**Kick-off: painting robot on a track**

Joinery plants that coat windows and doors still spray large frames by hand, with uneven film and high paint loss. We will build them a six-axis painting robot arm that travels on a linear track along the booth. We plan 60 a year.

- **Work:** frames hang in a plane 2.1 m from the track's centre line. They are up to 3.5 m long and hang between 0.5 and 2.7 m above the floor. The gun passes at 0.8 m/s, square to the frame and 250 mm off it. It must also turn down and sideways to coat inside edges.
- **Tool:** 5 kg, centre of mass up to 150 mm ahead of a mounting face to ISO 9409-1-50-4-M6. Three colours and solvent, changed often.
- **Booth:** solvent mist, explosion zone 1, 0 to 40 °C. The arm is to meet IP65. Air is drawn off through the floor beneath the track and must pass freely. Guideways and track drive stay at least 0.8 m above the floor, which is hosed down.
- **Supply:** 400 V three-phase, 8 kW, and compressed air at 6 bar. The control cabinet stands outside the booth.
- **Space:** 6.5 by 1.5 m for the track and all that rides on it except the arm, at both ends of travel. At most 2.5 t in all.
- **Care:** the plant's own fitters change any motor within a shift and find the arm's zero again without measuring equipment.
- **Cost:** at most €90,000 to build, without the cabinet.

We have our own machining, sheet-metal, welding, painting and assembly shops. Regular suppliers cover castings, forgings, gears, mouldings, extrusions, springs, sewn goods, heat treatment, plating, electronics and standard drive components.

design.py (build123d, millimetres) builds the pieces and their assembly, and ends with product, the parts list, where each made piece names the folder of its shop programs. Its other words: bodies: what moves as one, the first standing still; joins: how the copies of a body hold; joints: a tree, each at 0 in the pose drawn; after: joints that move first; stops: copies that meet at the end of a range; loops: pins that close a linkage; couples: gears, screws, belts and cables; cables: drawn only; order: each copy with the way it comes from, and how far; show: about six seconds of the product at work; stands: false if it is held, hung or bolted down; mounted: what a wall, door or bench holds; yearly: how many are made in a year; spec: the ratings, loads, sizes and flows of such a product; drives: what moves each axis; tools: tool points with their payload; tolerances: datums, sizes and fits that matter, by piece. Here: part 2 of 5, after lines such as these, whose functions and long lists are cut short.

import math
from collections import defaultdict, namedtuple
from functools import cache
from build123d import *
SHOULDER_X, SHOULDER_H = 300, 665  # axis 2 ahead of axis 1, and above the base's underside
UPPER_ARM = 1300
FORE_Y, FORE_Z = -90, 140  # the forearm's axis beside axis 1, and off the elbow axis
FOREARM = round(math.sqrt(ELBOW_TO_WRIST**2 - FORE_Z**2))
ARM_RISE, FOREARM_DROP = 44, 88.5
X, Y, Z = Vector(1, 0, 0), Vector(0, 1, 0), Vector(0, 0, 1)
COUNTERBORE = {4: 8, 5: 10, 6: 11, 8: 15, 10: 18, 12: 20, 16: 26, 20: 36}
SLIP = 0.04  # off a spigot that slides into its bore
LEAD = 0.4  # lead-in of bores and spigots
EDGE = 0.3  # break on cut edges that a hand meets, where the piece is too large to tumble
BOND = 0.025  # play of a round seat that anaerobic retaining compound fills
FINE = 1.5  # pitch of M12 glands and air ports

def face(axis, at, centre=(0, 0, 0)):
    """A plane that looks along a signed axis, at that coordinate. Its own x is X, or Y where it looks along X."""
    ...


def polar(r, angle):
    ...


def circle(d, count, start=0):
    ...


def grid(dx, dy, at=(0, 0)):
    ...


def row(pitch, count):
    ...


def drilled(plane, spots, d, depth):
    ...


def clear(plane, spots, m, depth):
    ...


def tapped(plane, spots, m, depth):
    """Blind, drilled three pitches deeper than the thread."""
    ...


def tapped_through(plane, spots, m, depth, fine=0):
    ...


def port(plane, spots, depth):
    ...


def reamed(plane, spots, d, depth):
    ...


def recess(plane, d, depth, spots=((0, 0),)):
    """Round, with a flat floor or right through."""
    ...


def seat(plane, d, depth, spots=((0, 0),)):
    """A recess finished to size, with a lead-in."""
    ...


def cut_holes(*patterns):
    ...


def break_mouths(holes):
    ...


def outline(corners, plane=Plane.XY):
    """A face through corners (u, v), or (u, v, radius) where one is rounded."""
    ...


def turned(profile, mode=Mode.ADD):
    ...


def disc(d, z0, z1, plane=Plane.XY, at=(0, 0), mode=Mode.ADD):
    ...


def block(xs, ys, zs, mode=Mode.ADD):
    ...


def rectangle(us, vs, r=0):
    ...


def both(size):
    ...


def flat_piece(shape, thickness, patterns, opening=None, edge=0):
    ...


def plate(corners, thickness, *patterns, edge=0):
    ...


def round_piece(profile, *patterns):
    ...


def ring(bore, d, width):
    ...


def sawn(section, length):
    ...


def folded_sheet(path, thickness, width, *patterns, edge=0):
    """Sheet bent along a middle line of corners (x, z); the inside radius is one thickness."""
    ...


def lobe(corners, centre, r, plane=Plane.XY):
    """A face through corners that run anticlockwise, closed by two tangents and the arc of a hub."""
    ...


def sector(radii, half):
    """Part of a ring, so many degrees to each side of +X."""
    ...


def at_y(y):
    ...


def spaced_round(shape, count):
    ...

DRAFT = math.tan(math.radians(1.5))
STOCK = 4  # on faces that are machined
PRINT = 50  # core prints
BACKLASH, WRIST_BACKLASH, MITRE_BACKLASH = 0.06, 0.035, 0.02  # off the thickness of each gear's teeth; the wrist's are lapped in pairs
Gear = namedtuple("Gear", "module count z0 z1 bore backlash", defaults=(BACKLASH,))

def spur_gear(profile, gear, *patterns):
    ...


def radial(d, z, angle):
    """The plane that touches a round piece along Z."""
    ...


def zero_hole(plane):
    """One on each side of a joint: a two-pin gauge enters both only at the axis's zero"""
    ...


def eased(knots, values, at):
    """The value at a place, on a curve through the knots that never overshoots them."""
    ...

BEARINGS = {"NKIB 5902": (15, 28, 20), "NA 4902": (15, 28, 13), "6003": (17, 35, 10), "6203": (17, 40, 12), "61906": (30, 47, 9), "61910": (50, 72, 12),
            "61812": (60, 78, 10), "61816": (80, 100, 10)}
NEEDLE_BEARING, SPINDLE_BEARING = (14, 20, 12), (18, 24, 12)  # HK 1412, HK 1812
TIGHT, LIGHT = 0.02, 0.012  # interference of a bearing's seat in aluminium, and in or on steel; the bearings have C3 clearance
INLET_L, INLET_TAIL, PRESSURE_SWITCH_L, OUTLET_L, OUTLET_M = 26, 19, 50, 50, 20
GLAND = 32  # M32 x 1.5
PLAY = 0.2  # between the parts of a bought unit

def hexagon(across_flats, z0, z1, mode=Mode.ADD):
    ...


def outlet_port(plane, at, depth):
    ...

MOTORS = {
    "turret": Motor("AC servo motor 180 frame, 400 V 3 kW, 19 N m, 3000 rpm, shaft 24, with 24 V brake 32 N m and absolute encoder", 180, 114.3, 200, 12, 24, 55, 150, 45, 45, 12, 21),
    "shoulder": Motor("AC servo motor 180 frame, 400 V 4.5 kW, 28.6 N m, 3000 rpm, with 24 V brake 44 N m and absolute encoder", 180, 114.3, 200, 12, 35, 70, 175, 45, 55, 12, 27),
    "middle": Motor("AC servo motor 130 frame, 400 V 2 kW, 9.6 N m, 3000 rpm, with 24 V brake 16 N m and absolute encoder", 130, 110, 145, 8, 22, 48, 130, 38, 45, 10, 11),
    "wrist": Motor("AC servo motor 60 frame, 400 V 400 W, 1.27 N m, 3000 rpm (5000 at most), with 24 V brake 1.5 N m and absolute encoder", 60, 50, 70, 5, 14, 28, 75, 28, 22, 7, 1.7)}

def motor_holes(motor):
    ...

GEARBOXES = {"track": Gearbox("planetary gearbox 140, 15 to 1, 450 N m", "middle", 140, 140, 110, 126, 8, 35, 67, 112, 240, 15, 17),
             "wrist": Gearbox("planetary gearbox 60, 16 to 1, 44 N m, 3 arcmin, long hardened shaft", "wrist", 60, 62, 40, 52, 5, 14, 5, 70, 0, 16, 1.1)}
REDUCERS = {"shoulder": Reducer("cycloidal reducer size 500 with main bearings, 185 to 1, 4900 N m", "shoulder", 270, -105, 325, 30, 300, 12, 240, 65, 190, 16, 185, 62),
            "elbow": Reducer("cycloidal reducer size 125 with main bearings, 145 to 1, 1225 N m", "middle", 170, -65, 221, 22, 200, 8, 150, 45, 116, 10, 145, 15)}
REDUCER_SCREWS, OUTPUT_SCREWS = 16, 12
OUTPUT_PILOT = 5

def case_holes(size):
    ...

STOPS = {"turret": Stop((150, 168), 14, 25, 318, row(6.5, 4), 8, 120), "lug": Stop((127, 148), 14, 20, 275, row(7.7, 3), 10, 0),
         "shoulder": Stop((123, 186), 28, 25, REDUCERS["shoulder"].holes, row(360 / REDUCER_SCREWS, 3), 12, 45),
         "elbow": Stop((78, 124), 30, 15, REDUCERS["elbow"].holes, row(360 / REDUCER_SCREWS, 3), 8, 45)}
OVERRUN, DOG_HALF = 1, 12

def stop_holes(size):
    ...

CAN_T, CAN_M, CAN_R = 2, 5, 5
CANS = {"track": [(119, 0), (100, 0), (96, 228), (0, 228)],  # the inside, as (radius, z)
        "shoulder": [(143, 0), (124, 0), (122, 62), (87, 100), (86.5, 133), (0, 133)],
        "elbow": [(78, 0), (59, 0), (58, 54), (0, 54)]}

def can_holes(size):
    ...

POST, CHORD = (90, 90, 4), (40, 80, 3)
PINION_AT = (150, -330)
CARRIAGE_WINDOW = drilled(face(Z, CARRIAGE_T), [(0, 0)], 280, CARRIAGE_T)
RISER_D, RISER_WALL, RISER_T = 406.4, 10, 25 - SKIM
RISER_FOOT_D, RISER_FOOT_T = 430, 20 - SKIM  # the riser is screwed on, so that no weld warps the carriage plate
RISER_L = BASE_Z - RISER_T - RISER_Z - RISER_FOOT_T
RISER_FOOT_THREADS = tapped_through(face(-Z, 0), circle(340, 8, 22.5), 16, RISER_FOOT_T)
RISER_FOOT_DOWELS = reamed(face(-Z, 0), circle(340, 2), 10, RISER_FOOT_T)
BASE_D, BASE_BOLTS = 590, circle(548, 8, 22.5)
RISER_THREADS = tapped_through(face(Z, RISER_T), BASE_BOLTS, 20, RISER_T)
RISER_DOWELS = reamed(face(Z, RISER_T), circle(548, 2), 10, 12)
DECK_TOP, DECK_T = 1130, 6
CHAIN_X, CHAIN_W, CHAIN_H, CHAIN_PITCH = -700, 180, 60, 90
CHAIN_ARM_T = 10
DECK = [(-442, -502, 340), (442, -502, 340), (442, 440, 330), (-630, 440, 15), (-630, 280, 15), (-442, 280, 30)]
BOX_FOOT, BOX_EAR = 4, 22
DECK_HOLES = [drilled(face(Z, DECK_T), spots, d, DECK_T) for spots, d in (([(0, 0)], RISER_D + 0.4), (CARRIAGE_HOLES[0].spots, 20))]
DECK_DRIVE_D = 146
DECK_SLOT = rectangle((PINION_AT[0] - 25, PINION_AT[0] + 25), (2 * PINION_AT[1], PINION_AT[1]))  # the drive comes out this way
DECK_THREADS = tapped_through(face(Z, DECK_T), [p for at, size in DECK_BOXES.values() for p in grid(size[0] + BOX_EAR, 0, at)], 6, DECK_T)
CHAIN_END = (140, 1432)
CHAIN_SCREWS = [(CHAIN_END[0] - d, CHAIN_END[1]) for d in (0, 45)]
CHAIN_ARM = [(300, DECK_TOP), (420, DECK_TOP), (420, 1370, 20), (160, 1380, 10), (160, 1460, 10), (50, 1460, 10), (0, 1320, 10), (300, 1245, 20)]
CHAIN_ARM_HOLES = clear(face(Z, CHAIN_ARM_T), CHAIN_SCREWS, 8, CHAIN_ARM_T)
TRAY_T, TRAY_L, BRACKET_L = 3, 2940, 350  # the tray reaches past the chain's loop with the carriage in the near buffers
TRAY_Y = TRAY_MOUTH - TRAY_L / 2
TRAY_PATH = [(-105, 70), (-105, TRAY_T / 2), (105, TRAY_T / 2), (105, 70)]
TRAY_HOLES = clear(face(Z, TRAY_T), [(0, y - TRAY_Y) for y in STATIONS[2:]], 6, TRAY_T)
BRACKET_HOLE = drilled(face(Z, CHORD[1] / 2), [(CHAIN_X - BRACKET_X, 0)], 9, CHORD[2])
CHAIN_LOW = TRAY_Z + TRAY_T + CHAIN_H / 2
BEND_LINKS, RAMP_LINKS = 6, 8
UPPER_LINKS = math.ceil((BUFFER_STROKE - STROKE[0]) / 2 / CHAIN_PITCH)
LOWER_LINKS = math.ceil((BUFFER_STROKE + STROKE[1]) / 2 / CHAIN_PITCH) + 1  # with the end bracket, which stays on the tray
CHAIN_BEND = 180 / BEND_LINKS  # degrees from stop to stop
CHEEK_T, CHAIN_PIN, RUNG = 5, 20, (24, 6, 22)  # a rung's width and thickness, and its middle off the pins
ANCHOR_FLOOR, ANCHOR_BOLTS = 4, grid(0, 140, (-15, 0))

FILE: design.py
def make_riser_foot():
    bore = CARRIAGE_WINDOW.d
    return round_piece([(bore, 0), (RISER_FOOT_D, 0), (RISER_FOOT_D, RISER_FOOT_T), (bore, RISER_FOOT_T)], RISER_FOOT_THREADS, RISER_FOOT_DOWELS)


def make_riser_tube():
    return ring(RISER_D - 2 * RISER_WALL, RISER_D, RISER_L)


def make_riser_flange():
    return round_piece([(0, 0), (BASE_D, 0), (BASE_D, RISER_T), (0, RISER_T)], RISER_THREADS, RISER_DOWELS)


def deck_outline():
    with BuildSketch(mode=Mode.PRIVATE) as sketch:
        add(outline(DECK))
        add(outline(DECK_SLOT), mode=Mode.SUBTRACT)
        with Locations(PINION_AT):
            Circle(DECK_DRIVE_D / 2, mode=Mode.SUBTRACT)
    return sketch.face()


def make_deck():
    return flat_piece(deck_outline(), DECK_T, [*DECK_HOLES, DECK_THREADS], edge=EDGE)


def make_chain_arm():
    return plate(CHAIN_ARM, CHAIN_ARM_T, CHAIN_ARM_HOLES, edge=EDGE)


def make_chain_tray():
    return folded_sheet(TRAY_PATH, TRAY_T, TRAY_L, TRAY_HOLES, TRAY_ANCHOR, edge=EDGE)


def make_tray_bracket():
    with BuildPart() as part:
        add(sawn(CHORD, BRACKET_L))
        cut_holes(BRACKET_HOLE)
    return part.part


def make_deck_box(size, *patterns):
    """With a lid toward -Y, and an ear at each side."""
    w, d, h = size
    with BuildPart() as part:
        extrude(outline(rectangle(both(w), both(d), 8)), h, dir=Z)
        block(both(w + 2 * BOX_EAR), both(30), (0, BOX_FOOT))
        block(both(w - 20), (-d / 2 - 4, 0), (10, h - 10))
        cut_holes(clear(face(Z, BOX_FOOT), grid(w + BOX_EAR, 0), 6, BOX_FOOT), *patterns)
    return part.part


def chain_slopes():
    """The slope of each link, from the tray to the carriage."""
    turns, crest = [180 - CHAIN_BEND * (k + 0.5) for k in range(BEND_LINKS)], [CHAIN_BEND / 2, 0]
    rise = CHAIN_END[1] - CHAIN_LOW - sum(polar(CHAIN_PITCH, a)[1] for a in turns + crest)
    return [180] * LOWER_LINKS + turns + [0] * UPPER_LINKS + [math.degrees(math.asin(rise / RAMP_LINKS / CHAIN_PITCH))] * RAMP_LINKS + crest


def chain_places():
    """From the tray to the carriage; x runs along each link, and z into the bend."""
    places, pin = [], Vector(CHAIN_X, *CHAIN_END)
    for angle in chain_slopes()[::-1]:
        way = Vector(0, *polar(1, angle))
        pin -= way * CHAIN_PITCH
        places.insert(0, Plane(pin, x_dir=way, z_dir=way.cross(X)).location)
    return places


CHAIN_PLACES = chain_places()
LOWER_RUN, UPPER_RUN = CHAIN_PLACES[:LOWER_LINKS], CHAIN_PLACES[LOWER_LINKS + BEND_LINKS:]
CHAIN_THREADS = tapped_through(face(Y, CHAIN_W / 2), [(CHAIN_PITCH + y - CHAIN_END[0], 0) for y, _ in CHAIN_SCREWS], 8, 2 * CHEEK_T)
ANCHOR_HOLES = clear(face(Z, ANCHOR_FLOOR - CHAIN_H / 2), ANCHOR_BOLTS, 6, ANCHOR_FLOOR)
TRAY_ANCHOR = clear(face(Z, TRAY_T), [(v, CHAIN_PLACES[0].position.Y - u - TRAY_Y) for u, v in ANCHOR_BOLTS], 6, TRAY_T)


def make_chain_link(end=None):
    """Outer cheeks with eyes at x = 0, inner cheeks with pins one pitch on, and two rungs. The stops inside the cheeks are left off"""
    r, outer = CHAIN_H / 2, CHAIN_W / 2
    with BuildPart() as part:
        for x, y in ((0, outer), (CHAIN_PITCH, outer - CHEEK_T)):
            disc(CHAIN_H, 0, CHEEK_T, at_y(y), (x, 0))
            block(sorted((x, CHAIN_PITCH / 2)), (y - CHEEK_T, y), both(CHAIN_H))
        block((r + 1, CHAIN_PITCH + r if end == "moving" else CHAIN_PITCH - r - 1), (outer - 2 * CHEEK_T, outer), both(CHAIN_H))
        disc(CHAIN_PIN - PLAY, 0, CHEEK_T, at_y(outer), (CHAIN_PITCH, 0))
        disc(CHAIN_PIN, 0, CHEEK_T, at_y(outer), mode=Mode.SUBTRACT)
        mirror(about=Plane.XZ)
        with Locations(*[(CHAIN_PITCH / 2, 0, z) for z in both(2 * RUNG[2])]):
            Box(RUNG[0], CHAIN_W - CHEEK_T, RUNG[1])
        if end == "fixed":  # a floor for the bolts, with a comb to which each cable is tied
            block((-r, r), both(CHAIN_W), (-r, ANCHOR_FLOOR - r))
            for y in row(24, 6):
                block((-r - 20, -r), (y - 6, y + 6), (-r, ANCHOR_FLOOR - r))
        cut_holes(*{"fixed": [ANCHOR_HOLES], "moving": [CHAIN_THREADS]}.get(end, []))
    return part.part


def make_chain_run(places, end):
    """An end bracket and the links that follow it, drawn as one"""
    bracket, link = make_chain_link(end), make_chain_link()
    with BuildPart() as part:
        add(bracket)
        with Locations(*[places[0].inverse() * at for at in places[1:]]):
            add(link)
    return part.part


# ---------------------------------------------------------------- base and axis 1, heights from the base's underside
BASE_H, BASE_FLANGE, BASE_DRUM, BASE_WALL, BASE_TOP = 170, 32, 500, 28, 34
NECK_PILOT, NECK_BOLTS = 300, circle(456, 12, 15)
PORT_Y, PORT_Z, PORT_W, PORT_D = -300, 92, 156, 108  # the connector boss
PORT_FACE = face(-Y, PORT_Y, (0, 0, PORT_Z))
PORT_THREADS = tapped(PORT_FACE, grid(120, 104), 6, 12)
PORT_HOLE = recess(PORT_FACE, PORT_D, 92)
BASE_THREADS = tapped(face(Z, BASE_H), NECK_BOLTS, 12, 22)
BASE_SPOT = 2
BASE_DOWELS = [reamed(face(-Z, 0), RISER_DOWELS.spots, 10, 16), reamed(face(Z, BASE_H), circle(456, 2), 10, 12)]  # toward the riser and the neck
BASE_HOLES = [seat(face(Z, BASE_H), NECK_PILOT, BASE_TOP), BASE_THREADS, clear(face(-Z, 0), BASE_BOLTS, 20, BASE_FLANGE),
              recess(face(Z, BASE_FLANGE), 34, BASE_SPOT, BASE_BOLTS), PORT_HOLE, PORT_THREADS, *BASE_DOWELS]
PORT_PLATE, PORT_T = rectangle(both(140), both(126), 8), 8
GLAND_PAIR = grid(48, 0)
# Power and signals each have a plug, so that the arm lifts off without opening it
PORT_SOCKETS = drilled(face(Z, PORT_T), grid(56, 0), 40, PORT_T)
SOCKET_FLANGE, SOCKET_SCREWS, SOCKET_SHELL, BASE_PLUG_L = 4, grid(42, 42), (44, 25), 80
SOCKET_THREADS = tapped_through(face(Z, PORT_T), [(x + u, v) for x, _ in PORT_SOCKETS.spots for u, v in SOCKET_SCREWS], 4, PORT_T)
# The turret's purge air comes down the cable tube, crosses the base and leaves here, beside the sockets
PORT_PURGE = {"Purge pressure switch": port(face(Z, PORT_T), [(0, 41)], PORT_T), "Purge outlet": outlet_port(face(Z, PORT_T), (0, -41), PORT_T)}
PORT_HOLES = clear(face(Z, PORT_T), PORT_THREADS.spots, 6, PORT_T)
NECK_D, NECK_FLANGE_D, NECK_FLANGE, NECK_TOP, NECK_BORE = 412, 490, 28, 415, 374
NECK_UNDER, NECK_FLOOR, NECK_SPIGOT, NECK_SPIGOT_D = 228, 264, 8, NECK_PILOT - 0.25
TURRET_SEAL = (360, 390, 15)

# The hollow reducer stands on its carrier
CARRIER_D, CARRIER_PILOT, CARRIER_H = 250, 5, 130
CASE_D, CASE_BORE, CASE_ZS = TURRET_SEAL[0], 298, (31, 165)
CARRIER_Z = NECK_FLOOR - CARRIER_PILOT
CARRIER_THREADS = tapped(face(-Z, 0), circle(190, 12), 16, 28)
CASE_SPOTS = [p for p in circle(330, 16, 11.25) if p[1] > -150]  # none under the motor's pilot
CASE_THREADS = tapped(face(Z, CASE_ZS[1]), CASE_SPOTS, 12, 24)
TURRET_RANGE = 160
LUG_THREADS = tapped(Plane((0, 0, CASE_ZS[0]), x_dir=-X, z_dir=-Z), stop_holes("lug")[0].spots, STOPS["lug"].m, 19)
CENTRE_GEAR, TURRET_GEAR, CYCLOID_RATIO = Gear(2, 96, 138, 160, 0), Gear(2, 24, -54, -30, 24), 43
MOTOR_OFF = TURRET_GEAR.module * (CENTRE_GEAR.count + TURRET_GEAR.count) / 2
TUBE_SEAL = (55, 70, 8)
# The cable tube keeps the harness off the fast centre gear, and the grease in. It is turned, with a cone to enter the seal, and pressed home in the turret plate.
TUBE_BORE, TUBE_L, TUBE_SEAT = 50, 204, 22
CABLE_TUBE = [(TUBE_BORE, 0), (52.5, 0), (TUBE_SEAL[0], 4), (TUBE_SEAL[0], TUBE_L - TUBE_SEAT - 2), (TUBE_SEAL[0] + 0.05, TUBE_L - TUBE_SEAT - 1), (TUBE_SEAL[0] + 0.05, TUBE_L, LEAD), (TUBE_BORE, TUBE_L)]
CHANNEL_D, CHANNEL_H = 2 * STOPS["turret"].radii[1] + 1, 22  # guides the stop's dog and buffers
NECK_STOPS = [tapped(Plane((0, 0, NECK_FLOOR), x_dir=polar(1, side * (DOG_HALF + STOPS["turret"].buffer + STOPS["turret"].half)), z_dir=Z), stop_holes("turret")[0].spots, STOPS["turret"].m, 16)
              for side in (1, -1)]
NECK_DOWELS, NECK_ZERO = reamed(face(-Z, BASE_H), BASE_DOWELS[1].spots, 10, 16), zero_hole(radial(NECK_D + 2, NECK_TOP - 25, 90))
NECK_SPOT_FACES = recess(face(Z, BASE_H + NECK_FLANGE), COUNTERBORE[12], BASE_SPOT, NECK_BOLTS)  # under the heads of the flange's screws
NECK_HOLES = [seat(face(Z, NECK_TOP), TURRET_SEAL[1], TURRET_SEAL[2]), recess(face(Z, NECK_FLOOR + CHANNEL_H), CHANNEL_D, CHANNEL_H), seat(face(Z, NECK_FLOOR), CARRIER_D, CARRIER_PILOT),
              seat(face(Z, CARRIER_Z), *TUBE_SEAL[1:]), recess(face(-Z, NECK_UNDER - STOCK), 222, STOCK), recess(face(-Z, NECK_UNDER), TUBE_SEAL[0] + 5, CARRIER_Z - NECK_UNDER),
              clear(face(-Z, NECK_UNDER), CARRIER_THREADS.spots, 16, CARRIER_Z - NECK_UNDER), clear(face(-Z, BASE_H), NECK_BOLTS, 12, NECK_FLANGE), NECK_SPOT_FACES,
              *NECK_STOPS, NECK_DOWELS, NECK_ZERO]
TURRET_PINION = [(24, -54, LEAD), (52, -54, LEAD), (52, -30, LEAD), (40, -30), (40, -5, 1), (24, -5, LEAD)]
TURRET_GRUB = tapped_through(radial(40, -16, 180), [(0, 0)], 6, 9)


def base_casting(stock=0):
    top, room = BASE_H + stock, BASE_DRUM - 2 * BASE_WALL
    with BuildPart() as part:
        revolve(outline([(0, -stock), (BASE_D / 2 + DRAFT * stock, -stock), (BASE_D / 2 - DRAFT * BASE_FLANGE, BASE_FLANGE, 2), (BASE_DRUM / 2 + DRAFT * (BASE_H - BASE_FLANGE), BASE_FLANGE, 3),
                         (BASE_DRUM / 2 - DRAFT * stock, top), (0, top)], Plane.XZ), Axis.Z)
        loft([outline(rectangle(both(PORT_W - 2 * DRAFT * z), (PORT_Y - stock * (1.3 - z / BASE_H), 0)), Plane.XY.offset(z)) for z in (-stock, BASE_H - 8)])
        revolve(outline([(0, -stock), (room / 2 + 2 * DRAFT * (BASE_H - BASE_TOP + stock), -stock), (room / 2, BASE_H - BASE_TOP, 14), (NECK_PILOT / 2 - STOCK, BASE_H - BASE_TOP),
                         (NECK_PILOT / 2 - STOCK - 2, top), (0, top)], Plane.XZ), Axis.Z, mode=Mode.SUBTRACT)
    return part.part


def machined(casting, patterns):
    with BuildPart() as part:
        add(casting)
        cut_holes(*patterns)
    return part.part


def make_base():
    return machined(base_casting(), BASE_HOLES)


def neck_casting(stock=0):
    low, foot, top, shoulder = BASE_H - NECK_SPIGOT, BASE_H - stock, NECK_TOP + stock, BASE_H + NECK_FLANGE
    with BuildPart() as part:
        revolve(outline([(0, NECK_UNDER - STOCK), (132, NECK_UNDER - STOCK, 10), (136, low), (NECK_SPIGOT_D / 2 + 0.8 * stock, low), (NECK_SPIGOT_D / 2 + stock, foot),
                         (NECK_FLANGE_D / 2 + DRAFT * stock, foot), (NECK_FLANGE_D / 2 - DRAFT * NECK_FLANGE, shoulder, 3), (NECK_D / 2 + DRAFT * (NECK_TOP - shoulder), shoulder, 5),
                         (NECK_D / 2 - DRAFT * stock, top), (NECK_BORE / 2 + DRAFT * (top - NECK_FLOOR - STOCK), top), (NECK_BORE / 2, NECK_FLOOR + CHANNEL_H, 4),
                         (CHANNEL_D / 2 - STOCK, NECK_FLOOR + CHANNEL_H), (CHANNEL_D / 2 - STOCK - 1, NECK_FLOOR + STOCK, 4), (0, NECK_FLOOR + STOCK)], Plane.XZ), Axis.Z)
    return part.part


def make_base_neck():
    return machined(neck_casting(), NECK_HOLES)


def make_connector_plate():
    return plate(PORT_PLATE, PORT_T, PORT_SOCKETS, SOCKET_THREADS, PORT_HOLES, *PORT_PURGE.values())


def make_base_socket():
    with BuildPart() as part:
        extrude(outline(rectangle(both(52), both(52), 5)), SOCKET_FLANGE, dir=Z)
        turned([(0, -PORT_T), (PORT_SOCKETS.d - 1, -PORT_T, 1), (PORT_SOCKETS.d - 1, 0), (SOCKET_SHELL[0], 0), (*SOCKET_SHELL, 1), (0, SOCKET_SHELL[1])])
        cut_holes(clear(face(Z, SOCKET_FLANGE), SOCKET_SCREWS, SOCKET_THREADS.thread, SOCKET_FLANGE))
    return part.part


def make_base_plug():
    return round_piece([(0, SOCKET_SHELL[1]), SOCKET_SHELL, (SOCKET_SHELL[0], 10), (52, 10, 1), (52, 34, 1), (44, 34), (44, 60), (30, 68), (30, BASE_PLUG_L, 2), (0, BASE_PLUG_L)])


def make_turret_reducer_carrier():
    waist = CASE_ZS[0] + 30 + PLAY
    return round_piece([(96, 0), (CARRIER_D - SLIP, 0, 1), (CARRIER_D - SLIP, waist), (CASE_BORE - 2 * SLIP, waist), (CASE_BORE - 2 * SLIP, CARRIER_H),
                        (80, CARRIER_H), (80, 14), (96, 14)], CARRIER_THREADS)


def make_turret_reducer_case():
    low, high = CASE_ZS
    return round_piece([(CARRIER_D + SLIP, low), (CASE_D, low, 3), (CASE_D, high - 12), (CASE_D - SLIP, high - 11), (CASE_D - SLIP, high, 1),
                        (CASE_BORE, high), (CASE_BORE, low + 30), (CARRIER_D + SLIP, low + 30)], CASE_THREADS, LUG_THREADS)


def make_centre_gear():
    tip, sleeve_d = CENTRE_GEAR.module * (CENTRE_GEAR.count + 2), 80 - SLIP
    return spur_gear([(60, 4), (94, 4), (94, 14 - PLAY), (sleeve_d, 14 - PLAY), (sleeve_d, CARRIER_H + PLAY), (94, CARRIER_H + PLAY), (94, CENTRE_GEAR.z0), (tip, CENTRE_GEAR.z0),
                      (tip, CENTRE_GEAR.z1), (60, CENTRE_GEAR.z1)], CENTRE_GEAR)


def make_turret_pinion():
    return spur_gear(TURRET_PINION, TURRET_GEAR, TURRET_GRUB)


def make_set_screw(m, length):
    with BuildPart() as part:
        disc(m, -length, 0)
        hexagon(m / 2, -m / 2, 0, Mode.SUBTRACT)
    return part.part


# ---------------------------------------------------------------- turret, heights from axis 2
TABLE_D, TABLE_T, TABLE_PILOT, TABLE_SINK = 476, 30, 4, 13
TABLE_Z = CARRIER_Z + CASE_ZS[1] - TABLE_PILOT - SHOULDER_H
TURRET_Z = TABLE_Z + TABLE_T
TURRET_HUB, TURRET_WALL, TURRET_FLOOR, TURRET_RIM = 190, 24, 40, 42
TURRET_YS = (-240, 48)  # lid face, and the face toward the upper arm, which the stop overhangs
TURRET_BACK = [(0, -240), (-80, -225), (-160, -185), (-240, -125)]  # (y, x) of the rounded rear wall
TURRET_ROOF = 136  # at the lid: high enough to lift the motor of axis 1 and tilt it out through the lid opening
SHOULDER_SEAT = 20
SHOULDER_RANGE = (-116, 64)
AT_SHOULDER_UNIT = Pos(SHOULDER_X, SHOULDER_SEAT, 0) * Rot(0, sum(SHOULDER_RANGE) / 2 - ARM_RISE, 0) * Rot(-90, 0, 0)
TURRET_SPOTS = [polar(205, a) for a in (6, -10, -26, -42, 174, 190, 206, 222)]
TURRET_THREADS = tapped(face(-Z, TURRET_Z), [(x, -y) for x, y in TURRET_SPOTS], 12, 22)
TURRET_DOWELS = reamed(face(-Z, TURRET_Z), [polar(205, a) for a in (18, 162)], 10, 16)
TABLE_MOTOR = face(Z, TABLE_T, (0, -MOTOR_OFF))
TABLE_THREADS = tapped(TABLE_MOTOR, motor_holes(MOTORS["turret"]), 12, 18)
GREASE_R, GREASE_ANGLE = 144, 198  # grease comes down over the gears here, and leaves by a plugged hole
NIPPLE_THREAD = tapped(radial(TABLE_D, TABLE_T / 2, GREASE_ANGLE), [(0, 0)], 8, 10)._replace(depth=TABLE_D / 2 - GREASE_R)
GREASE_HOLE = recess(face(-Z, TABLE_PILOT), 10, TABLE_T / 2, [polar(GREASE_R, -GREASE_ANGLE)])
GREASE_OUTLET = tapped_through(face(Z, TABLE_T), [(0, GREASE_R - 9)], 8, TABLE_T)._replace(thread_depth=13)
RIM_PADS, RIM_PAD = (258, 304), (36, 8)  # two flat pads on the rim: their angles, width and height
TABLE_ZERO = zero_hole(radial(TABLE_D, TABLE_T / 2, 90))
TABLE_UNDER_SINKS = recess(face(-Z, 0), COUNTERBORE[12], TABLE_SINK, TURRET_THREADS.spots)
TABLE_TOP_SINKS = recess(face(Z, TABLE_T), COUNTERBORE[12], TABLE_SINK, CASE_SPOTS)
TABLE_HOLES = [seat(face(-Z, 0), CASE_D, TABLE_PILOT), TABLE_UNDER_SINKS, clear(face(-Z, 0), TURRET_THREADS.spots, 12, TABLE_T),
               seat(TABLE_MOTOR, MOTORS["turret"].pilot, 4), recess(TABLE_MOTOR, 56, TABLE_T), recess(face(Z, TABLE_T), TUBE_BORE, TABLE_T - TABLE_PILOT - TUBE_SEAT), seat(face(-Z, TABLE_PILOT), TUBE_SEAL[0], TUBE_SEAT), TABLE_THREADS,
               TABLE_TOP_SINKS, clear(face(Z, TABLE_T), CASE_SPOTS, 12, TABLE_T),
               reamed(face(Z, TABLE_T), [(u, -v) for u, v in TURRET_DOWELS.spots], 10, 12)]
GASKET_T, GASKET_GAP = 2, 1.6  # a washer in each hole stops the squeeze at 20%
LID_T, LID_M = 8, 6
BOARD, BOARD_T, BOARD_HOLES, STANDOFF = (70, 44), 1.6, grid(61, 35), (3, 8, 3.5)
BOARD_INLET, BOARD_OUTLETS = (0, 16), [(u, -16) for u in row(16, 3)]  # the plug from the drives, and one for each brake
TERMINAL_STRIP, BLOCK_SCREWS, BLOCK_FOOT = (32, 128, 22), grid(0, 138), 2.5
# Each motor room's terminal strip and junction board face its lid from a plate on posts of the far wall. They are wired with the lid off, and the lid carries no lead
TERMINAL_T, TERMINAL_POST = 3, (6, 170, 12)
Terminals = namedtuple("Terminals", "corners posts strip board turn")  # places as (x, z)

TERMINALS = {"turret": Terminals([(142, -160, 6), (189, -160, 6), (189, 108, 6), (117, 108, 6), (117, 92, 6), (142, 70, 6)], [(125, 100), (165, -152)], (163, 12), (166, -105), 90),
             "elbow": Terminals([(-118, 80, 4), (-90, 80, 4), (-90, 183, 6), (-5, 183, 4), (-5, 230, 4), (-130, 230, 12), (-150, 208, 12), (-150, 166, 12)],
                                [(-141, 200), (-137, 156), (-85, 223)], (-109, 155), (-41, 207), 0)}


def post_threads(size, wall_face, wall):
    return tapped_through(face(Y, wall_face), [(x, -z) for x, z in TERMINALS[size].posts], TERMINAL_POST[0], wall)


def turret_outline(y, inset=0, floor=0, plane=None, sole=0):
    """The turret's side at y, less an inset all round and a thickness of floor, or with a sole of stock under it."""
    lean = inset + DRAFT * abs(y)
    wall = eased([-b[0] for b in TURRET_BACK], [b[1] for b in TURRET_BACK], abs(y))
    back, behind = wall + 1.1 * inset, TURRET_BACK[-1][1] - wall
    low = [(back, TURRET_Z + floor), (215 - inset / 4 - 3 * DRAFT * abs(y), TURRET_Z + floor)]
    if sole:
        low = [(x, z - sole) for x, z in low] + low[1:]
    return lobe([(back, TURRET_ROOF - lean - 0.1 * behind, 62 + behind / 2 - inset), *((*c, 14) if floor > 0 else c for c in low)], (SHOULDER_X, 0), TURRET_HUB - lean, plane or at_y(y))


def turret_face(inset):
    return turret_outline(TURRET_YS[0], inset, inset, Plane.XY)


TURRET_LID_THREADS = tapped(face(-Y, TURRET_YS[0]), spaced_round(turret_face(15), 14), LID_M, 12)
TURRET_GLANDS = tapped_through(face(Y, TURRET_YS[1], (-140, 0, -125)), GLAND_PAIR, GLAND, TURRET_WALL)
SHOULDER_THREADS = tapped(Plane(AT_SHOULDER_UNIT), case_holes("shoulder"), 12, 24)
TURRET_PURGE = {"Purge inlet": port(face(Y, TURRET_YS[1], (-66, 0, -120)), [(0, 0)], TURRET_WALL)}
TURRET_POSTS = post_threads("turret", TURRET_YS[1], TURRET_WALL)
TURRET_HOLDER = tapped(face(Y, TURRET_YS[1], (-60, 0, -188)), [(0, 0)], 12, 11)._replace(d=12 - FINE, pitch=FINE)
TURRET_ZERO = zero_hole(face(X, SHOULDER_X + TURRET_HUB, (0, 10, 0)))
TURRET_HOLES = [recess(face(Y, TURRET_YS[1], (SHOULDER_X, 0, 0)), 330, TURRET_YS[1] - SHOULDER_SEAT), seat(Plane(AT_SHOULDER_UNIT), REDUCERS["shoulder"].pilot, 35),
                SHOULDER_THREADS, TURRET_GLANDS, TURRET_LID_THREADS, TURRET_THREADS, TURRET_DOWELS, *TURRET_PURGE.values(), TURRET_POSTS, TURRET_HOLDER, TURRET_ZERO]


def turret_body(stock=0):
    def side(y):
        return turret_outline(y, sole=stock * (1.48 - abs(y) / 220))

    with BuildPart() as part:
        loft([side(y) for y, _ in TURRET_BACK])
        loft([side(0), side(TURRET_YS[1])])
        if stock:
            loft([side(TURRET_YS[0]), side(TURRET_YS[0] - stock)])
    return part.part


def turret_core():
    """The room for both motors, with its ways out through the lid face, the hub and the floor. The last leaves a sealing land of 12 on the turret plate."""
    near, far = TURRET_YS[0] + TURRET_WALL, TURRET_YS[1] - TURRET_WALL
    with BuildPart() as part:
        loft([turret_outline(y, TURRET_WALL, TURRET_FLOOR) for y in (far, -far, -120, near)], ruled=True)
        disc(2 * TURRET_HUB, 0, 80, face(Y, SHOULDER_SEAT - 35), (SHOULDER_X, 0), Mode.SUBTRACT)
        disc(REDUCERS["shoulder"].pilot - 2 * STOCK, -40, TURRET_YS[1] + PRINT, face(Y, 0), (SHOULDER_X, 0))
        extrude(at_y(near + 10) * turret_face(TURRET_RIM), TURRET_WALL + 10 + PRINT, dir=-Y)
        extrude(outline([(-95, -214, 28), (95, -214, 28), (95, -160, 8), (104, -140, 8), (104, -25, 24), (34, -25, 8), (34, 29, 26), (-34, 29, 26), (-34, -25, 8), (-95, -25, 24)], Plane.XY.offset(TURRET_Z - PRINT)),
                PRINT + TURRET_FLOOR + 10, dir=Z)
    return part.part


def make_turret():
    return machined(turret_body() - turret_core(), TURRET_HOLES)


def table_outline():
    with BuildSketch(mode=Mode.PRIVATE) as sketch:
        Circle(TABLE_D / 2)
        for angle in RIM_PADS:
            with PolarLocations(TABLE_D / 2, 1, angle):
                Trapezoid(RIM_PAD[0] + 4 * RIM_PAD[1], 2 * RIM_PAD[1], 45, rotation=-90)
        fillet([v for v in sketch.vertices() if v.Y < -1 and Vector(v).length < TABLE_D / 2 + 1], 16)
    return sketch.face()


def make_turret_plate():
    with BuildPart() as part:
        add(flat_piece(table_outline(), TABLE_T, [*TABLE_HOLES, NIPPLE_THREAD, GREASE_HOLE, GREASE_OUTLET, TABLE_ZERO], edge=EDGE))
        break_mouths(TABLE_UNDER_SINKS)
        break_mouths(TABLE_TOP_SINKS)
    return part.part


def make_short_nipple():
    with BuildPart() as part:
        turned([(0, -5), (6, -5), (6, 3), (4.5, 4), (6.5, 7), (4, 9.5), (0, 9.5)])
        hexagon(7, 0, 3)
    return part.part


def make_grease_nipple():
    with BuildPart() as part:
        turned([(0, -8), (8, -8), (8, 32), (5, 34), (6.5, 38), (4, 41), (0, 41)])
        hexagon(11, 0, 6)
    return part.part


def lid_holes(size, hub, screws):
    """A lid's underside lies on z = 0: screw holes, the motor's opening and the threads for its can."""
    top = face(Z, LID_T, hub)
    return [clear(face(Z, LID_T), screws.spots, LID_M, LID_T), drilled(top, [(0, 0)], 2 * CANS[size][1][0] - 4, LID_T), tapped_through(top, can_holes(size), CAN_M, LID_T)]


TURRET_LID_HOLES = lid_holes("shoulder", (SHOULDER_X, 0), TURRET_LID_THREADS)


def make_turret_lid():
    return flat_piece(turret_face(3), LID_T, TURRET_LID_HOLES)


def gasket_holes(screws):
    return [drilled(face(Z, GASKET_T), screws.spots, 11.8, GASKET_T)]


def make_turret_gasket():
    return flat_piece(turret_face(3), GASKET_T, gasket_holes(TURRET_LID_THREADS), turret_face(30))


def make_pressure_switch():
    with BuildPart() as part:
        turned([(0, -LID_T), (12, -LID_T), (12, 0), (24, 0), (24, PRESSURE_SWITCH_L, 2), (0, PRESSURE_SWITCH_L)])
        hexagon(27, 0, 10)
    return part.part


def make_terminal_block():
    """Two rows of power poles and two of signal poles, with a partition between the halves."""
    w, length, h = TERMINAL_STRIP
    with BuildPart() as part:
        block(both(w), both(length), (0, h))
        block(both(w + 4), both(2), (0, h + 1))
        block(both(14), both(length + 20), (0, BLOCK_FOOT))
        cut_holes(clear(face(Z, BLOCK_FOOT), BLOCK_SCREWS, 3, BLOCK_FOOT))
    return part.part


def board_place(size):
    return Pos(*TERMINALS[size].board, TERMINAL_T) * Rot(0, 0, TERMINALS[size].turn)


def terminal_holes(size):
    """For the posts, the board's standoffs and the strip."""
    top = face(Z, TERMINAL_T)
    return [clear(top, TERMINALS[size].posts, TERMINAL_POST[0], TERMINAL_T), tapped_through(Plane(board_place(size)), BOARD_HOLES, STANDOFF[0], TERMINAL_T),
            tapped_through(face(Z, TERMINAL_T, TERMINALS[size].strip), BLOCK_SCREWS, STANDOFF[0], TERMINAL_T)]


def terminal_outline(size):
    """In the elbow the harnesses end in the back of the strip, through a window; they are wired before they are drawn back and their glands tightened."""
    blank = outline(TERMINALS[size].corners)
    return (blank - Pos(*TERMINALS[size].strip) * outline(rectangle(both(24), both(110), 6))).face() if size == "elbow" else blank


def make_terminal_plate(size):
    return flat_piece(terminal_outline(size), TERMINAL_T, terminal_holes(size))


def make_junction_board():
    return plate(rectangle(both(BOARD[0]), both(BOARD[1])), BOARD_T, drilled(face(Z, BOARD_T), BOARD_HOLES, 3.2, BOARD_T))


# ---------------------------------------------------------------- upper arm: x along it, cranked toward the middle plane
ARM_PARTING, ARM_WALL, ARM_CORNER, HUB_FLOOR, HUB_RIM = 135, 15, 24, 27, 20
ARM_SECTIONS = [(40, -120, 146, 96, 194), (240, -72, 140, 100, 194), (540, -52, 106, 100, 188), (900, -54, 92, 84, 166), (1290, -88, 98, 82, 164)]  # x, z from and to, y from and to
ELBOW_SEAT = 30
CAP_Y, LUG_Y = 200, 54  # both hubs are deep enough for the harness to turn in; the tips of their stop lugs
Hub = namedtuple("Hub", "x r y0 y1 mouth")
HUBS = {"shoulder": Hub(0, 162, SHOULDER_SEAT + REDUCERS["shoulder"].front - OUTPUT_PILOT, CAP_Y, 250),
        "elbow": Hub(UPPER_ARM, 113, ELBOW_SEAT + REDUCERS["elbow"].front - OUTPUT_PILOT, CAP_Y, 172)}
CAP_T, CAP_SPIGOT, CAP_RIM, CORD = 8, 10, 22, 2.5
GROOVE_DEPTH, GROOVE_ZS = 2, (-7, -3.6)
CONDUIT_Z = 62  # the conduit runs so far off the arm's axis, through a holder on each cap and one between them
ARM_SPOT = recess(face(Y, ARM_SECTIONS[2][4] + 1, (ARM_SECTIONS[2][0], 0, CONDUIT_Z)), 32, 3)
ARM_PORT = port(ARM_SPOT.plane.offset(-ARM_SPOT.depth), [(0, 0)], ARM_WALL)
ELBOW_ZERO_ANGLE = 120  # round the hub, from along the upper arm; at zero the upper arm is upright and the forearm level
ARM_ZEROS = [zero_hole(face(-Z, -HUBS["shoulder"].r, (0, 110, 0))), zero_hole(Plane(Pos(UPPER_ARM, 0, 0) * at_y(110).location * radial(2 * HUBS["elbow"].r, 0, ELBOW_ZERO_ANGLE).location))]


def hub_holes(size):
    """Cap threads, the two seats, the floor and its bolt holes."""
    hub, unit = HUBS[size], REDUCERS[size]
    inner, outer, floor = face(-Y, hub.y0, (hub.x, 0, 0)), face(Y, hub.y1, (hub.x, 0, 0)), face(Y, hub.y0 + HUB_FLOOR, (hub.x, 0, 0))
    return [tapped(outer, circle(hub.mouth + CAP_RIM, 6, 30), 6, 12),
            seat(outer, hub.mouth, HUB_RIM), seat(inner, unit.hub, OUTPUT_PILOT), recess(floor.offset(STOCK), unit.out_holes + 2 * unit.out_m + 2, STOCK),
            clear(inner, circle(unit.out_holes, OUTPUT_SCREWS), unit.out_m, HUB_FLOOR + STOCK)]


def arm_section(x, z0, z1, y0, y1, inset):
    z0, z1, y0, y1, r = z0 + inset, z1 - inset, y0 + inset, y1 - inset, ARM_CORNER - inset
    near, far = 2 * DRAFT * (ARM_PARTING - y0), 2 * DRAFT * (y1 - ARM_PARTING)
    return outline([(ARM_PARTING, z0), (y1, z0 + far, r), (y1, z1 - far, r), (ARM_PARTING, z1), (y0, z1 - near, r), (y0, z0 + near, r)], Plane.YZ.offset(x))


def lug_half(size):
    stop, span = STOPS[size], {"shoulder": SHOULDER_RANGE, "elbow": ELBOW_RANGE}[size]
    return 180 - (span[1] - span[0]) / 2 - OVERRUN - stop.half - stop.buffer


def arm_lug(size):
    """The root and the tip of a hub's stop lug, which points along the arm and grows out of hub and shank."""
    hub, stop = HUBS[size], STOPS[size]
    root = hub.y0 + HUB_FLOOR - STOCK
    return [Plane((hub.x, y, 0), x_dir=-X if hub.x else X, z_dir=Y) * sector((stop.radii[0] + 3 + lean, stop.radii[1] - lean), lug_half(size) - math.degrees(lean / stop.radii[0]))
            for y, lean in ((root, 0), (LUG_Y, DRAFT * (root - LUG_Y)))]


def arm_body(stock=0):
    with BuildPart() as part:
        loft([arm_section(*s, 0) for s in ARM_SECTIONS], ruled=True)
        for size, hub in HUBS.items():
            rim = [(hub.x + hub.r - DRAFT * abs(y - ARM_PARTING), y) for y in (hub.y0, ARM_PARTING, hub.y1 + stock)]
            revolve(outline([(hub.x, rim[0][1]), *rim, (hub.x, rim[2][1])]), Axis((hub.x, 0, 0), Y))
            loft(arm_lug(size))
    return part.part


def arm_core():
    with BuildPart() as part:
        loft([arm_section(*s, ARM_WALL) for s in ARM_SECTIONS], ruled=True)
        for hub in HUBS.values():
            disc(2 * (hub.r - ARM_WALL), hub.y0 - 1, hub.y0 + HUB_FLOOR + STOCK, face(Y, 0), (hub.x, 0), Mode.SUBTRACT)
            disc(2 * (hub.r - ARM_WALL - 4), hub.y0 + HUB_FLOOR + STOCK, hub.y1 - HUB_RIM, face(Y, 0), (hub.x, 0))
            disc(hub.mouth - 2 * STOCK, ARM_PARTING, hub.y1 + PRINT, face(Y, 0), (hub.x, 0))
    return part.part


def make_upper_arm():
    return machined(arm_body() - arm_core(), [*hub_holes("shoulder"), *hub_holes("elbow"), ARM_SPOT, ARM_PORT, *ARM_ZEROS])


def cap_profile(mouth, d):
    """Seats on z = 0, with a hollow spigot below."""
    return [(0, 0), (mouth - 14, 0), (mouth - 14, -CAP_SPIGOT), (mouth - SLIP, -CAP_SPIGOT, 0.8), (mouth - SLIP, 0), (d, 0), (d, CAP_T, 2), (0, CAP_T)]


def cap_groove(mouth):
    return mouth - 2 * GROOVE_DEPTH, *GROOVE_ZS


def cut_groove(d, z0, z1):
    turned([(d, z0), (d + 8, z0), (d + 8, z1), (d, z1)], Mode.SUBTRACT)


def round_cap(mouth, d, patterns):
    with BuildPart() as part:
        turned(cap_profile(mouth, d))
        cut_groove(*cap_groove(mouth))
        cut_holes(*patterns)
    return part.part


def hub_cap_holes(size):
    top = face(Z, CAP_T)
    return [tapped_through(top, [p[::-1] for p in GLAND_PAIR], GLAND, CAP_T), clear(top, hub_holes(size)[0].spots, 6, CAP_T), port(top, [(0, -CONDUIT_Z)], CAP_T)]


def make_hub_cap(size):
    return round_cap(HUBS[size].mouth, HUBS[size].mouth + 2 * CAP_RIM - 2, hub_cap_holes(size))


# ---------------------------------------------------------------- elbow housing: x along the forearm, from the elbow axis
ELBOW_HUB, ELBOW_WALL, ELBOW_RIM = 116, 14, 26
ELBOW_BOSS = 28  # round the reducer's seat; its screws take two diameters of thread in the aluminium
ELBOW_FRONT, ELBOW_BACK, ELBOW_TOP, FRONT_WALL = 140, -185, 262, 30
ELBOW_YS = (2 * FORE_Y - ELBOW_SEAT, ELBOW_SEAT)
ELBOW_RANGE = (-157.5, 22.5)
AT_ELBOW_UNIT = Pos(0, ELBOW_SEAT, 0) * Rot(0, 180 - ARM_RISE - FOREARM_DROP - sum(ELBOW_RANGE) / 2, 0) * Rot(-90, 0, 0)
ELBOW_NOSE = face(X, ELBOW_FRONT, (0, FORE_Y, FORE_Z))
MOTOR_MOUTH = 206
POWER_AT, SIGNAL_AT = (-64, 212), (-112, 196)


def elbow_outline(y, inset=0, front=0, plane=None):
    lean = inset + DRAFT * abs(y - FORE_Y)
    nose = [(ELBOW_FRONT - front, 10 + inset / 3 + 2 * (lean - inset)), (ELBOW_FRONT - front, ELBOW_TOP - lean)]
    return lobe([*((*c, 10) if front > 0 else c for c in nose), (ELBOW_BACK + lean, ELBOW_TOP - lean, 60 - inset), (ELBOW_BACK + lean, 165 + lean / 5, 80 - inset)],
                (0, 0), ELBOW_HUB - lean, plane or at_y(y))


def elbow_face(inset):
    return elbow_outline(ELBOW_YS[0], inset, inset, Plane.XY)


VALVE_SCREWS = [(x, 246) for x in (-30, 45, 120)]
ELBOW_LID_THREADS = tapped(face(-Y, ELBOW_YS[0]), [*VALVE_SCREWS, (-120, 246), (-169, 180), (-134, 75), *(polar(100, a) for a in (200, 255, 310)), (126, 22), (126, 135)], LID_M, 12)
ELBOW_GLANDS = tapped_through(face(Y, ELBOW_SEAT), [(x, -z) for x, z in (SIGNAL_AT, POWER_AT)], GLAND, ELBOW_WALL)
ELBOW_THREADS = tapped(Plane(AT_ELBOW_UNIT), case_holes("elbow"), 8, 20)
PLATE_THREADS = tapped(ELBOW_NOSE, grid(184, 184), 10, 20)
ELBOW_DOWELS = reamed(ELBOW_NOSE, [(-60, -98), (60, 98)], 10, 16)
ELBOW_FAR = face(Y, ELBOW_SEAT, (0, 0, 165))
ELBOW_PURGE = {"Purge inlet": port(ELBOW_FAR, [(-14, -27)], ELBOW_WALL), "Purge pressure switch": port(ELBOW_FAR, [(86, 0)], ELBOW_WALL),
               "Purge outlet": outlet_port(ELBOW_FAR, (34, -8), ELBOW_WALL)}
ELBOW_POSTS = post_threads("elbow", ELBOW_SEAT, ELBOW_WALL)
ELBOW_HOLDER = port(face(Y, ELBOW_SEAT, (75, 0, 222)), [(0, 0)], ELBOW_WALL)
ELBOW_ZERO = zero_hole(Plane(at_y(0).location * radial(2 * ELBOW_HUB - 4, 0, ELBOW_ZERO_ANGLE + 90).location))
ELBOW_HOLES = [seat(Plane(AT_ELBOW_UNIT), REDUCERS["elbow"].pilot, ELBOW_BOSS), ELBOW_THREADS, ELBOW_GLANDS, ELBOW_LID_THREADS, PLATE_THREADS, ELBOW_DOWELS, *ELBOW_PURGE.values(),
               ELBOW_POSTS, ELBOW_HOLDER, ELBOW_ZERO]
AIR_BANK_AT = (45, 213)
AIR_BANK_THREADS = tapped_through(face(Z, LID_T), grid(110, 0, AIR_BANK_AT), 5, LID_T)
ELBOW_LID_HOLES = [*lid_holes("elbow", (0, 0), ELBOW_LID_THREADS), AIR_BANK_THREADS]


def elbow_body(stock=0):
    """Once the two sides are milled, their edges are broken."""
    near, far = ELBOW_YS[0] - stock, ELBOW_YS[1] + stock
    levels = [(y, DRAFT * abs(y - FORE_Y)) for y in (near, FORE_Y, far)]
    insets = [(y, 0) for y, _ in levels] if stock else [(near, EDGE), (near + EDGE, 0), (FORE_Y, 0), (far - EDGE, 0), (far, EDGE)]
    with BuildPart() as part:
        loft([elbow_outline(y, inset) for y, inset in insets], ruled=True)
        if stock:
            loft([outline(rectangle((ELBOW_FRONT - 5, ELBOW_FRONT + 1.4 * stock - lean), (10 + 2 * lean, ELBOW_TOP - lean)), at_y(y)) for y, lean in levels], ruled=True)
    return part.part


def elbow_core():
    near, far = ELBOW_YS[0] + ELBOW_WALL, ELBOW_YS[1] - ELBOW_WALL
    with BuildPart() as part:
        loft([elbow_outline(y, ELBOW_WALL, FRONT_WALL) for y in (near, FORE_Y, far)], ruled=True)
        disc(2 * ELBOW_HUB, 0, 30, face(Y, ELBOW_SEAT - ELBOW_BOSS), mode=Mode.SUBTRACT)
        disc(REDUCERS["elbow"].pilot - 2 * STOCK, 0, ELBOW_SEAT + PRINT, face(Y, 0))
        extrude(elbow_outline(ELBOW_YS[0], ELBOW_RIM, FRONT_WALL + 2, at_y(near + 5)), ELBOW_WALL + 5 + PRINT, dir=-Y)
        disc(MOTOR_MOUTH, -FRONT_WALL - 15, PRINT, ELBOW_NOSE)
    return part.part


def make_elbow_housing():
    return machined(elbow_body() - elbow_core(), ELBOW_HOLES)


def make_elbow_lid():
    return flat_piece(elbow_face(2), LID_T, ELBOW_LID_HOLES)


def make_elbow_gasket():
    return flat_piece(elbow_face(2), GASKET_T, gasket_holes(ELBOW_LID_THREADS), elbow_face(25))


# ---------------------------------------------------------------- wrist drives and forearm: z along the forearm, from the elbow axis
ALONG = Rot(0, 90, 0)
MOTOR_PLATE_T = 15
PLATE_FACE = ELBOW_FRONT + MOTOR_PLATE_T
GUIDE_OFF, GUIDE_D, GUIDE_WALL, GUIDE_END = 170, 48, 3, 945  # the straight hose guide beside the forearm
MOTOR_PLATE = [(114, -114, 20), (114, 114, 20), (-114, 114, 20), (-114, 50, 12), (-GUIDE_OFF - 30, 50, 20), (-GUIDE_OFF - 30, -50, 20), (-114, -50, 12), (-114, -114, 20)]
WRIST_GEAR = Gear(1.5, 22, 0, 12, 14, WRIST_BACKLASH)
ROLL_GEAR, BEND_GEAR, FLANGE_GEAR = (Gear(1.5, 66, z, z + WRIST_GEAR.z1, bore, WRIST_BACKLASH) for z, bore in ((183, 60), (169, 40), (155, 0)))
WRIST_CENTRES = WRIST_GEAR.module * (WRIST_GEAR.count + ROLL_GEAR.count) / 2
DRIVE_ANGLES = {"roll": 180, "bend": 90, "flange": 270}
DRIVE_SPOTS = [polar(WRIST_CENTRES, a) for a in DRIVE_ANGLES.values()]
PLATE_TOP, CASE_PILOT, CASE_SPIGOT, GEARBOX_SINK = face(Z, MOTOR_PLATE_T), 184, 3, 9
GEAR_CASE_THREADS = tapped_through(PLATE_TOP, circle(204, 8, 22.5), 8, MOTOR_PLATE_T)
GUIDE_SCREWS = grid(0, 76)
GUIDE_THREADS = tapped_through(face(Z, MOTOR_PLATE_T, (-GUIDE_OFF, 0)), GUIDE_SCREWS, 6, MOTOR_PLATE_T)
GEARBOX_SPOTS = [(x + u, y + v) for x, y in DRIVE_SPOTS for u, v in circle(GEARBOXES["wrist"].holes, 4, 45)]
CASE_DOWEL = reamed(PLATE_TOP, [(102, 0)], 6, MOTOR_PLATE_T)
MOTOR_PLATE_HOLES = [seat(PLATE_TOP, CASE_PILOT, CASE_SPIGOT), recess(PLATE_TOP, 40, MOTOR_PLATE_T, [(-GUIDE_OFF, 0)]),
                     seat(PLATE_TOP.offset(-CASE_SPIGOT), GEARBOXES["wrist"].pilot, MOTOR_PLATE_T - CASE_SPIGOT, DRIVE_SPOTS),
                     recess(PLATE_TOP, 9.5, GEARBOX_SINK, GEARBOX_SPOTS), clear(PLATE_TOP, GEARBOX_SPOTS, 5, MOTOR_PLATE_T), clear(PLATE_TOP, PLATE_THREADS.spots, 10, MOTOR_PLATE_T),
                     reamed(PLATE_TOP, [(-v, u) for u, v in ELBOW_DOWELS.spots], 10, MOTOR_PLATE_T), GEAR_CASE_THREADS, GUIDE_THREADS, CASE_DOWEL]
HUB_ROOM = recess(PLATE_TOP, 40, MOTOR_PLATE_T - 2)  # blind, so that the gears keep their grease
WRIST_PINION = [(14, 0, LEAD), (36, 0, LEAD), (36, 12, LEAD), (26, 12), (26, 22, LEAD), (14, 22, LEAD)]
WRIST_GRUB = tapped_through(radial(26, 17, 180), [(0, 0)], 4, 7)
PINION_ZS = {"roll": ROLL_GEAR.z1 - WRIST_PINION[-1][1], "bend": BEND_GEAR.z0, "flange": FLANGE_GEAR.z0}
TUBE_SKIM, TUBE_PLAY = 0.5, 0.02  # a wheel's bore is so much under its tube, whose end is ground to fit
SPIGOT_PLAY = 0.25  # a cross-pinned spigot in a tube's drawn bore
# The roll and bend wheels take their bearings on the bench press. The outer rings then slide into their seats on retaining compound, so no force goes through the balls.
ROLL_WHEEL_SEAT, BEND_WHEEL_SEAT = (BEARINGS[size][1] + BOND for size in ("61816", "61812"))
ROLL_WHEEL = [(BEND_WHEEL_SEAT, 183, LEAD), (102, 183, LEAD), (102, 195, LEAD), (86, 195), (86, 218), (80 + LIGHT, 218), (80 + LIGHT, 228, LEAD),
              (60 - TUBE_SKIM, 228, LEAD), (60 - TUBE_SKIM, 202), (73, 202), (73, 193), (BEND_WHEEL_SEAT, 193)]
BEND_WHEEL = [(47 - LIGHT, 169, LEAD), (102, 169, LEAD), (102, 181, LEAD), (65, 181), (65, 183), (60 + LIGHT, 183), (60 + LIGHT, 200, LEAD),
              (40 - TUBE_SKIM, 200, LEAD), (40 - TUBE_SKIM, 179), (42, 179), (42, 178), (47 - LIGHT, 178)]
# The flange wheel floats in its bearing, as the aluminium forearm grows more than the steel tubes.
FLANGE_WHEEL = [(22 - TUBE_SKIM, 143.5, LEAD), (35, 143.5, LEAD), (35, 155), (102, 155, LEAD), (102, 167, LEAD), (30 - TUBE_PLAY, 167), (30 - TUBE_PLAY, 177, LEAD), (22 - TUBE_SKIM, 177, LEAD)]
WHEEL_PIN_Z = 150
WHEEL_PIN = reamed(radial(35, WHEEL_PIN_Z, 0), [(0, 0)], 5, 35)
FOREARM_D, FOREARM_WALL, FOREARM_START = 110, 5, 300
# Both ends of the drawn tube are ground in line, in one setting, and nothing is welded to it. It is screwed and dowelled to a long spigot of the gear case,
# where it can lean by 2 arcmin at most: that moves the wheels by 0.04, and their backlash allows 0.1.
FOREARM_SEAT, SEAT_L, ROOT_L = 101, 30, 80
ROOT_END, ROOT_MIDDLE, ROOT_ROWS = FOREARM_START + ROOT_L, FOREARM_START + ROOT_L / 2, 50
FOREARM_END, ROOT_SEAT_END = FOREARM - 172, ROOT_END + 2
FOREARM_BORE, CASE_FLANGE, CASE_END = FOREARM_D - 2 * FOREARM_WALL, 12, PLATE_FACE - CASE_SPIGOT + 0.3
GEAR_CASE = [(174, CASE_END), (CASE_PILOT - SLIP, CASE_END, LEAD), (CASE_PILOT - SLIP, PLATE_FACE), (222, PLATE_FACE), (222, PLATE_FACE + CASE_FLANGE, 1),
             (187, PLATE_FACE + CASE_FLANGE), (187, 203), (132, 222), (122, 245), (122, FOREARM_START, 2), (FOREARM_SEAT - SLIP, FOREARM_START), (FOREARM_SEAT - SLIP, ROOT_END, 1),
             (80, ROOT_END), (80, 231), (94, 231), (94, 228), (ROLL_WHEEL_SEAT, 228), (ROLL_WHEEL_SEAT, 217), (102, 215), (102, 199, 1), (174, 199, 2)]
# Each gearbox shaft ends in a needle bearing, which takes 2,200 N of the roll pinion's 2,800 N at peak and leaves 125 MPa of bending.
NEEDLE_SEATS = seat(face(-Z, 199), NEEDLE_BEARING[1] - TIGHT, NEEDLE_BEARING[2], [(x, -y) for x, y in DRIVE_SPOTS])
CASE_GREASE = [tapped_through(radial(187, 178, angle), [(0, 0)], 6, 7) for angle in (315, 135)]  # nipple and drain plug
ROOT_SCREWS = [(ROOT_MIDDLE + z, angle) for z in both(ROOT_ROWS) for angle in range(30, 360, 60)]
ROOT_THREADS = [tapped_through(radial(FOREARM_SEAT, *at), [(0, 0)], 5, 11) for at in ROOT_SCREWS]
ROOT_DOWEL = reamed(radial(FOREARM_D, ROOT_MIDDLE, 0), [(0, 0)], 6, 15.5)  # through tube and spigot together
GEAR_CASE_HOLES = [clear(face(-Z, PLATE_FACE), GEAR_CASE_THREADS.spots, 8, CASE_FLANGE), reamed(face(-Z, PLATE_FACE), CASE_DOWEL.spots, CASE_DOWEL.d, CASE_FLANGE), *CASE_GREASE]
GUIDE_FLANGE, GUIDE_FLANGE_T = rectangle(both(62), both(98), 14), 12
GUIDE_FLANGE_HOLES = [drilled(face(Z, GUIDE_FLANGE_T), [(0, 0)], GUIDE_D + 0.2, GUIDE_FLANGE_T), clear(face(Z, GUIDE_FLANGE_T), GUIDE_SCREWS, 6, GUIDE_FLANGE_T)]

# The wrist's end of the forearm: z runs back from the centre of axis 5
BACK, ACROSS = Rot(0, -90, 0), Rot(90, 0, 0)
WRIST_R, WRIST_HALF, HAND_HALF, WRIST_MOUTH = 65, 52, 40, 80
NOSE_SHOULDER, NOSE_SCREW_Z, NOSE_ANGLES = FOREARM - FOREARM_END, 186, range(0, 360, 30)
Mitre = namedtuple("Mitre", "count width web back hub bore flats room")  # room: off the shaft, across its flats
MITRE_MODULE = 2
# The mitre gears sit on squares with round corners, of the sizes of DIN 32712 P4C 40 and 14: 80 MPa at 120 N m, and 116 MPa at 55 N m.
# The corners centre each gear. Its mesh is shimmed dry; retaining compound then fills the room at the flats, so that it has no play.
BIG_MITRE, SMALL_MITRE = Mitre(36, 12, 33.5, 46, 56, 40, 35, 0.15), Mitre(24, 9, 18, 38, 21, 14, 11, 0.1)
BIG_STUB, SMALL_STUB = BIG_MITRE.bore - BOND, SMALL_MITRE.bore - BOND  # over the corners
GEAR_SHIM = 0.5  # DIN 988 (the bend hub's is wider), behind each mitre gear; picked in steps of 0.025 to set the mesh
CIRCLIP_Z = BIG_MITRE.web - GEAR_SHIM  # a second shim, picked to fill the gap, lies between each large gear and its circlip
CIRCLIP_T, CIRCLIP_GROOVE = 1.75, (37.5, CIRCLIP_Z - 1.85, CIRCLIP_Z)  # DIN 471, 40
WRIST_SCREWS, WRIST_SINK = circle(89, 8, 22.5), 5.5
ROLL_HUB = [(47 - LIGHT, 61, LEAD), (78 - SLIP, 61, LEAD), (78 - SLIP, WRIST_R), (104, WRIST_R), (104, 76, LEAD), (60, 76), (60, 88, 1), (50, 88), (50, 138), (50 - SPIGOT_PLAY, 138.5), (50 - SPIGOT_PLAY, 225, 1),
            (42, 225), (42, 70), (47 - LIGHT, 70)]
# Three coiled pins right through the flange tube share the torque of axis 6: they bear on its wall with 31 MPa at 22 N m, and 77 MPa at 55 N m.
ROLL_PIN_Z, BEND_PIN_Z, FLANGE_PIN_Z, FLANGE_PIN_PITCH = 212, 85, 136, 12
ROLL_HUB_HOLES = [recess(face(Z, 76), COUNTERBORE[5], WRIST_SINK, WRIST_SCREWS), clear(face(-Z, WRIST_R), WRIST_SCREWS, 5, 11)]
FOREARM_NOSE = [(80, 78, LEAD), (96, 78, 1), (96, 140), (FOREARM_D, 164), (FOREARM_D, NOSE_SHOULDER), (FOREARM_SEAT - SLIP, NOSE_SHOULDER), (FOREARM_SEAT - SLIP, 200, 1), (80, 200),
                (80, 140), (72 - TIGHT, 140, LEAD), (72 - TIGHT, 126), (66, 126), (66, 100), (72 - TIGHT, 100), (72 - TIGHT, 87, LEAD), (80, 87)]
NOSE_THREADS = [tapped_through(radial(FOREARM_SEAT, NOSE_SCREW_Z, a), [(0, 0)], 5, 11) for a in NOSE_ANGLES]
NOSE_ZERO = zero_hole(radial(96, 113, 0))
# At 55 N m the teeth of the small mitre gears press with 2.7 kN. The flange spindle's two bearings then take 4.1 and 1.4 kN, the cross shaft's 5.7 kN each at the worst bend
# and the tool flange's inner one 3.5 kN; their static ratings are 13.6 and 10.9, 13.6 and 4.75 kN.
JOURNAL, GEAR_BEARING_SEAT, GEAR_BEARING_END = (size + more for size, more in zip(BEARINGS["NKIB 5902"], (LIGHT, -LIGHT, SMALL_MITRE.back)))  # journals and seats are ground
SPINDLE_RACE = (94, 112)  # hardened and ground for the needles
SPIGOTS = {"bend": (29.8, 108), "flange": (15.8, 160)}  # the bore to which each tube's end is honed, and where the spindle ends in it
BEND_SPIGOT, FLANGE_SPIGOT = ((d - TUBE_PLAY, end) for d, end in SPIGOTS.values())
SPINDLE_SEAT = (SPINDLE_BEARING[1] - TIGHT, BEND_SPIGOT[1] - SPINDLE_BEARING[2])
BEND_SPINDLE = [(GEAR_BEARING_SEAT, 29, LEAD), (BIG_STUB, 29, LEAD), (BIG_STUB, BIG_MITRE.back), (46, BIG_MITRE.back), (46, 56), (35, 60), (35, 61), (30 + LIGHT, 61), (30 + LIGHT, 69.5), (BEND_SPIGOT[0], 70),
                (*BEND_SPIGOT, LEAD), (SPINDLE_SEAT[0], BEND_SPIGOT[1], LEAD), SPINDLE_SEAT, (20, SPINDLE_SEAT[1]), (20, GEAR_BEARING_END + 1), (24, GEAR_BEARING_END + 1),
                (24, GEAR_BEARING_END), (GEAR_BEARING_SEAT, GEAR_BEARING_END)]
SHAFT_END, GEAR_WASHER_T = SMALL_MITRE.web + 0.5, 2.5
GEAR_END = [(0, SHAFT_END), (SMALL_STUB, SHAFT_END, LEAD), (SMALL_STUB, SMALL_MITRE.back)]
END_THREAD = tapped(face(-Z, SHAFT_END), [(0, 0)], 4, 10)
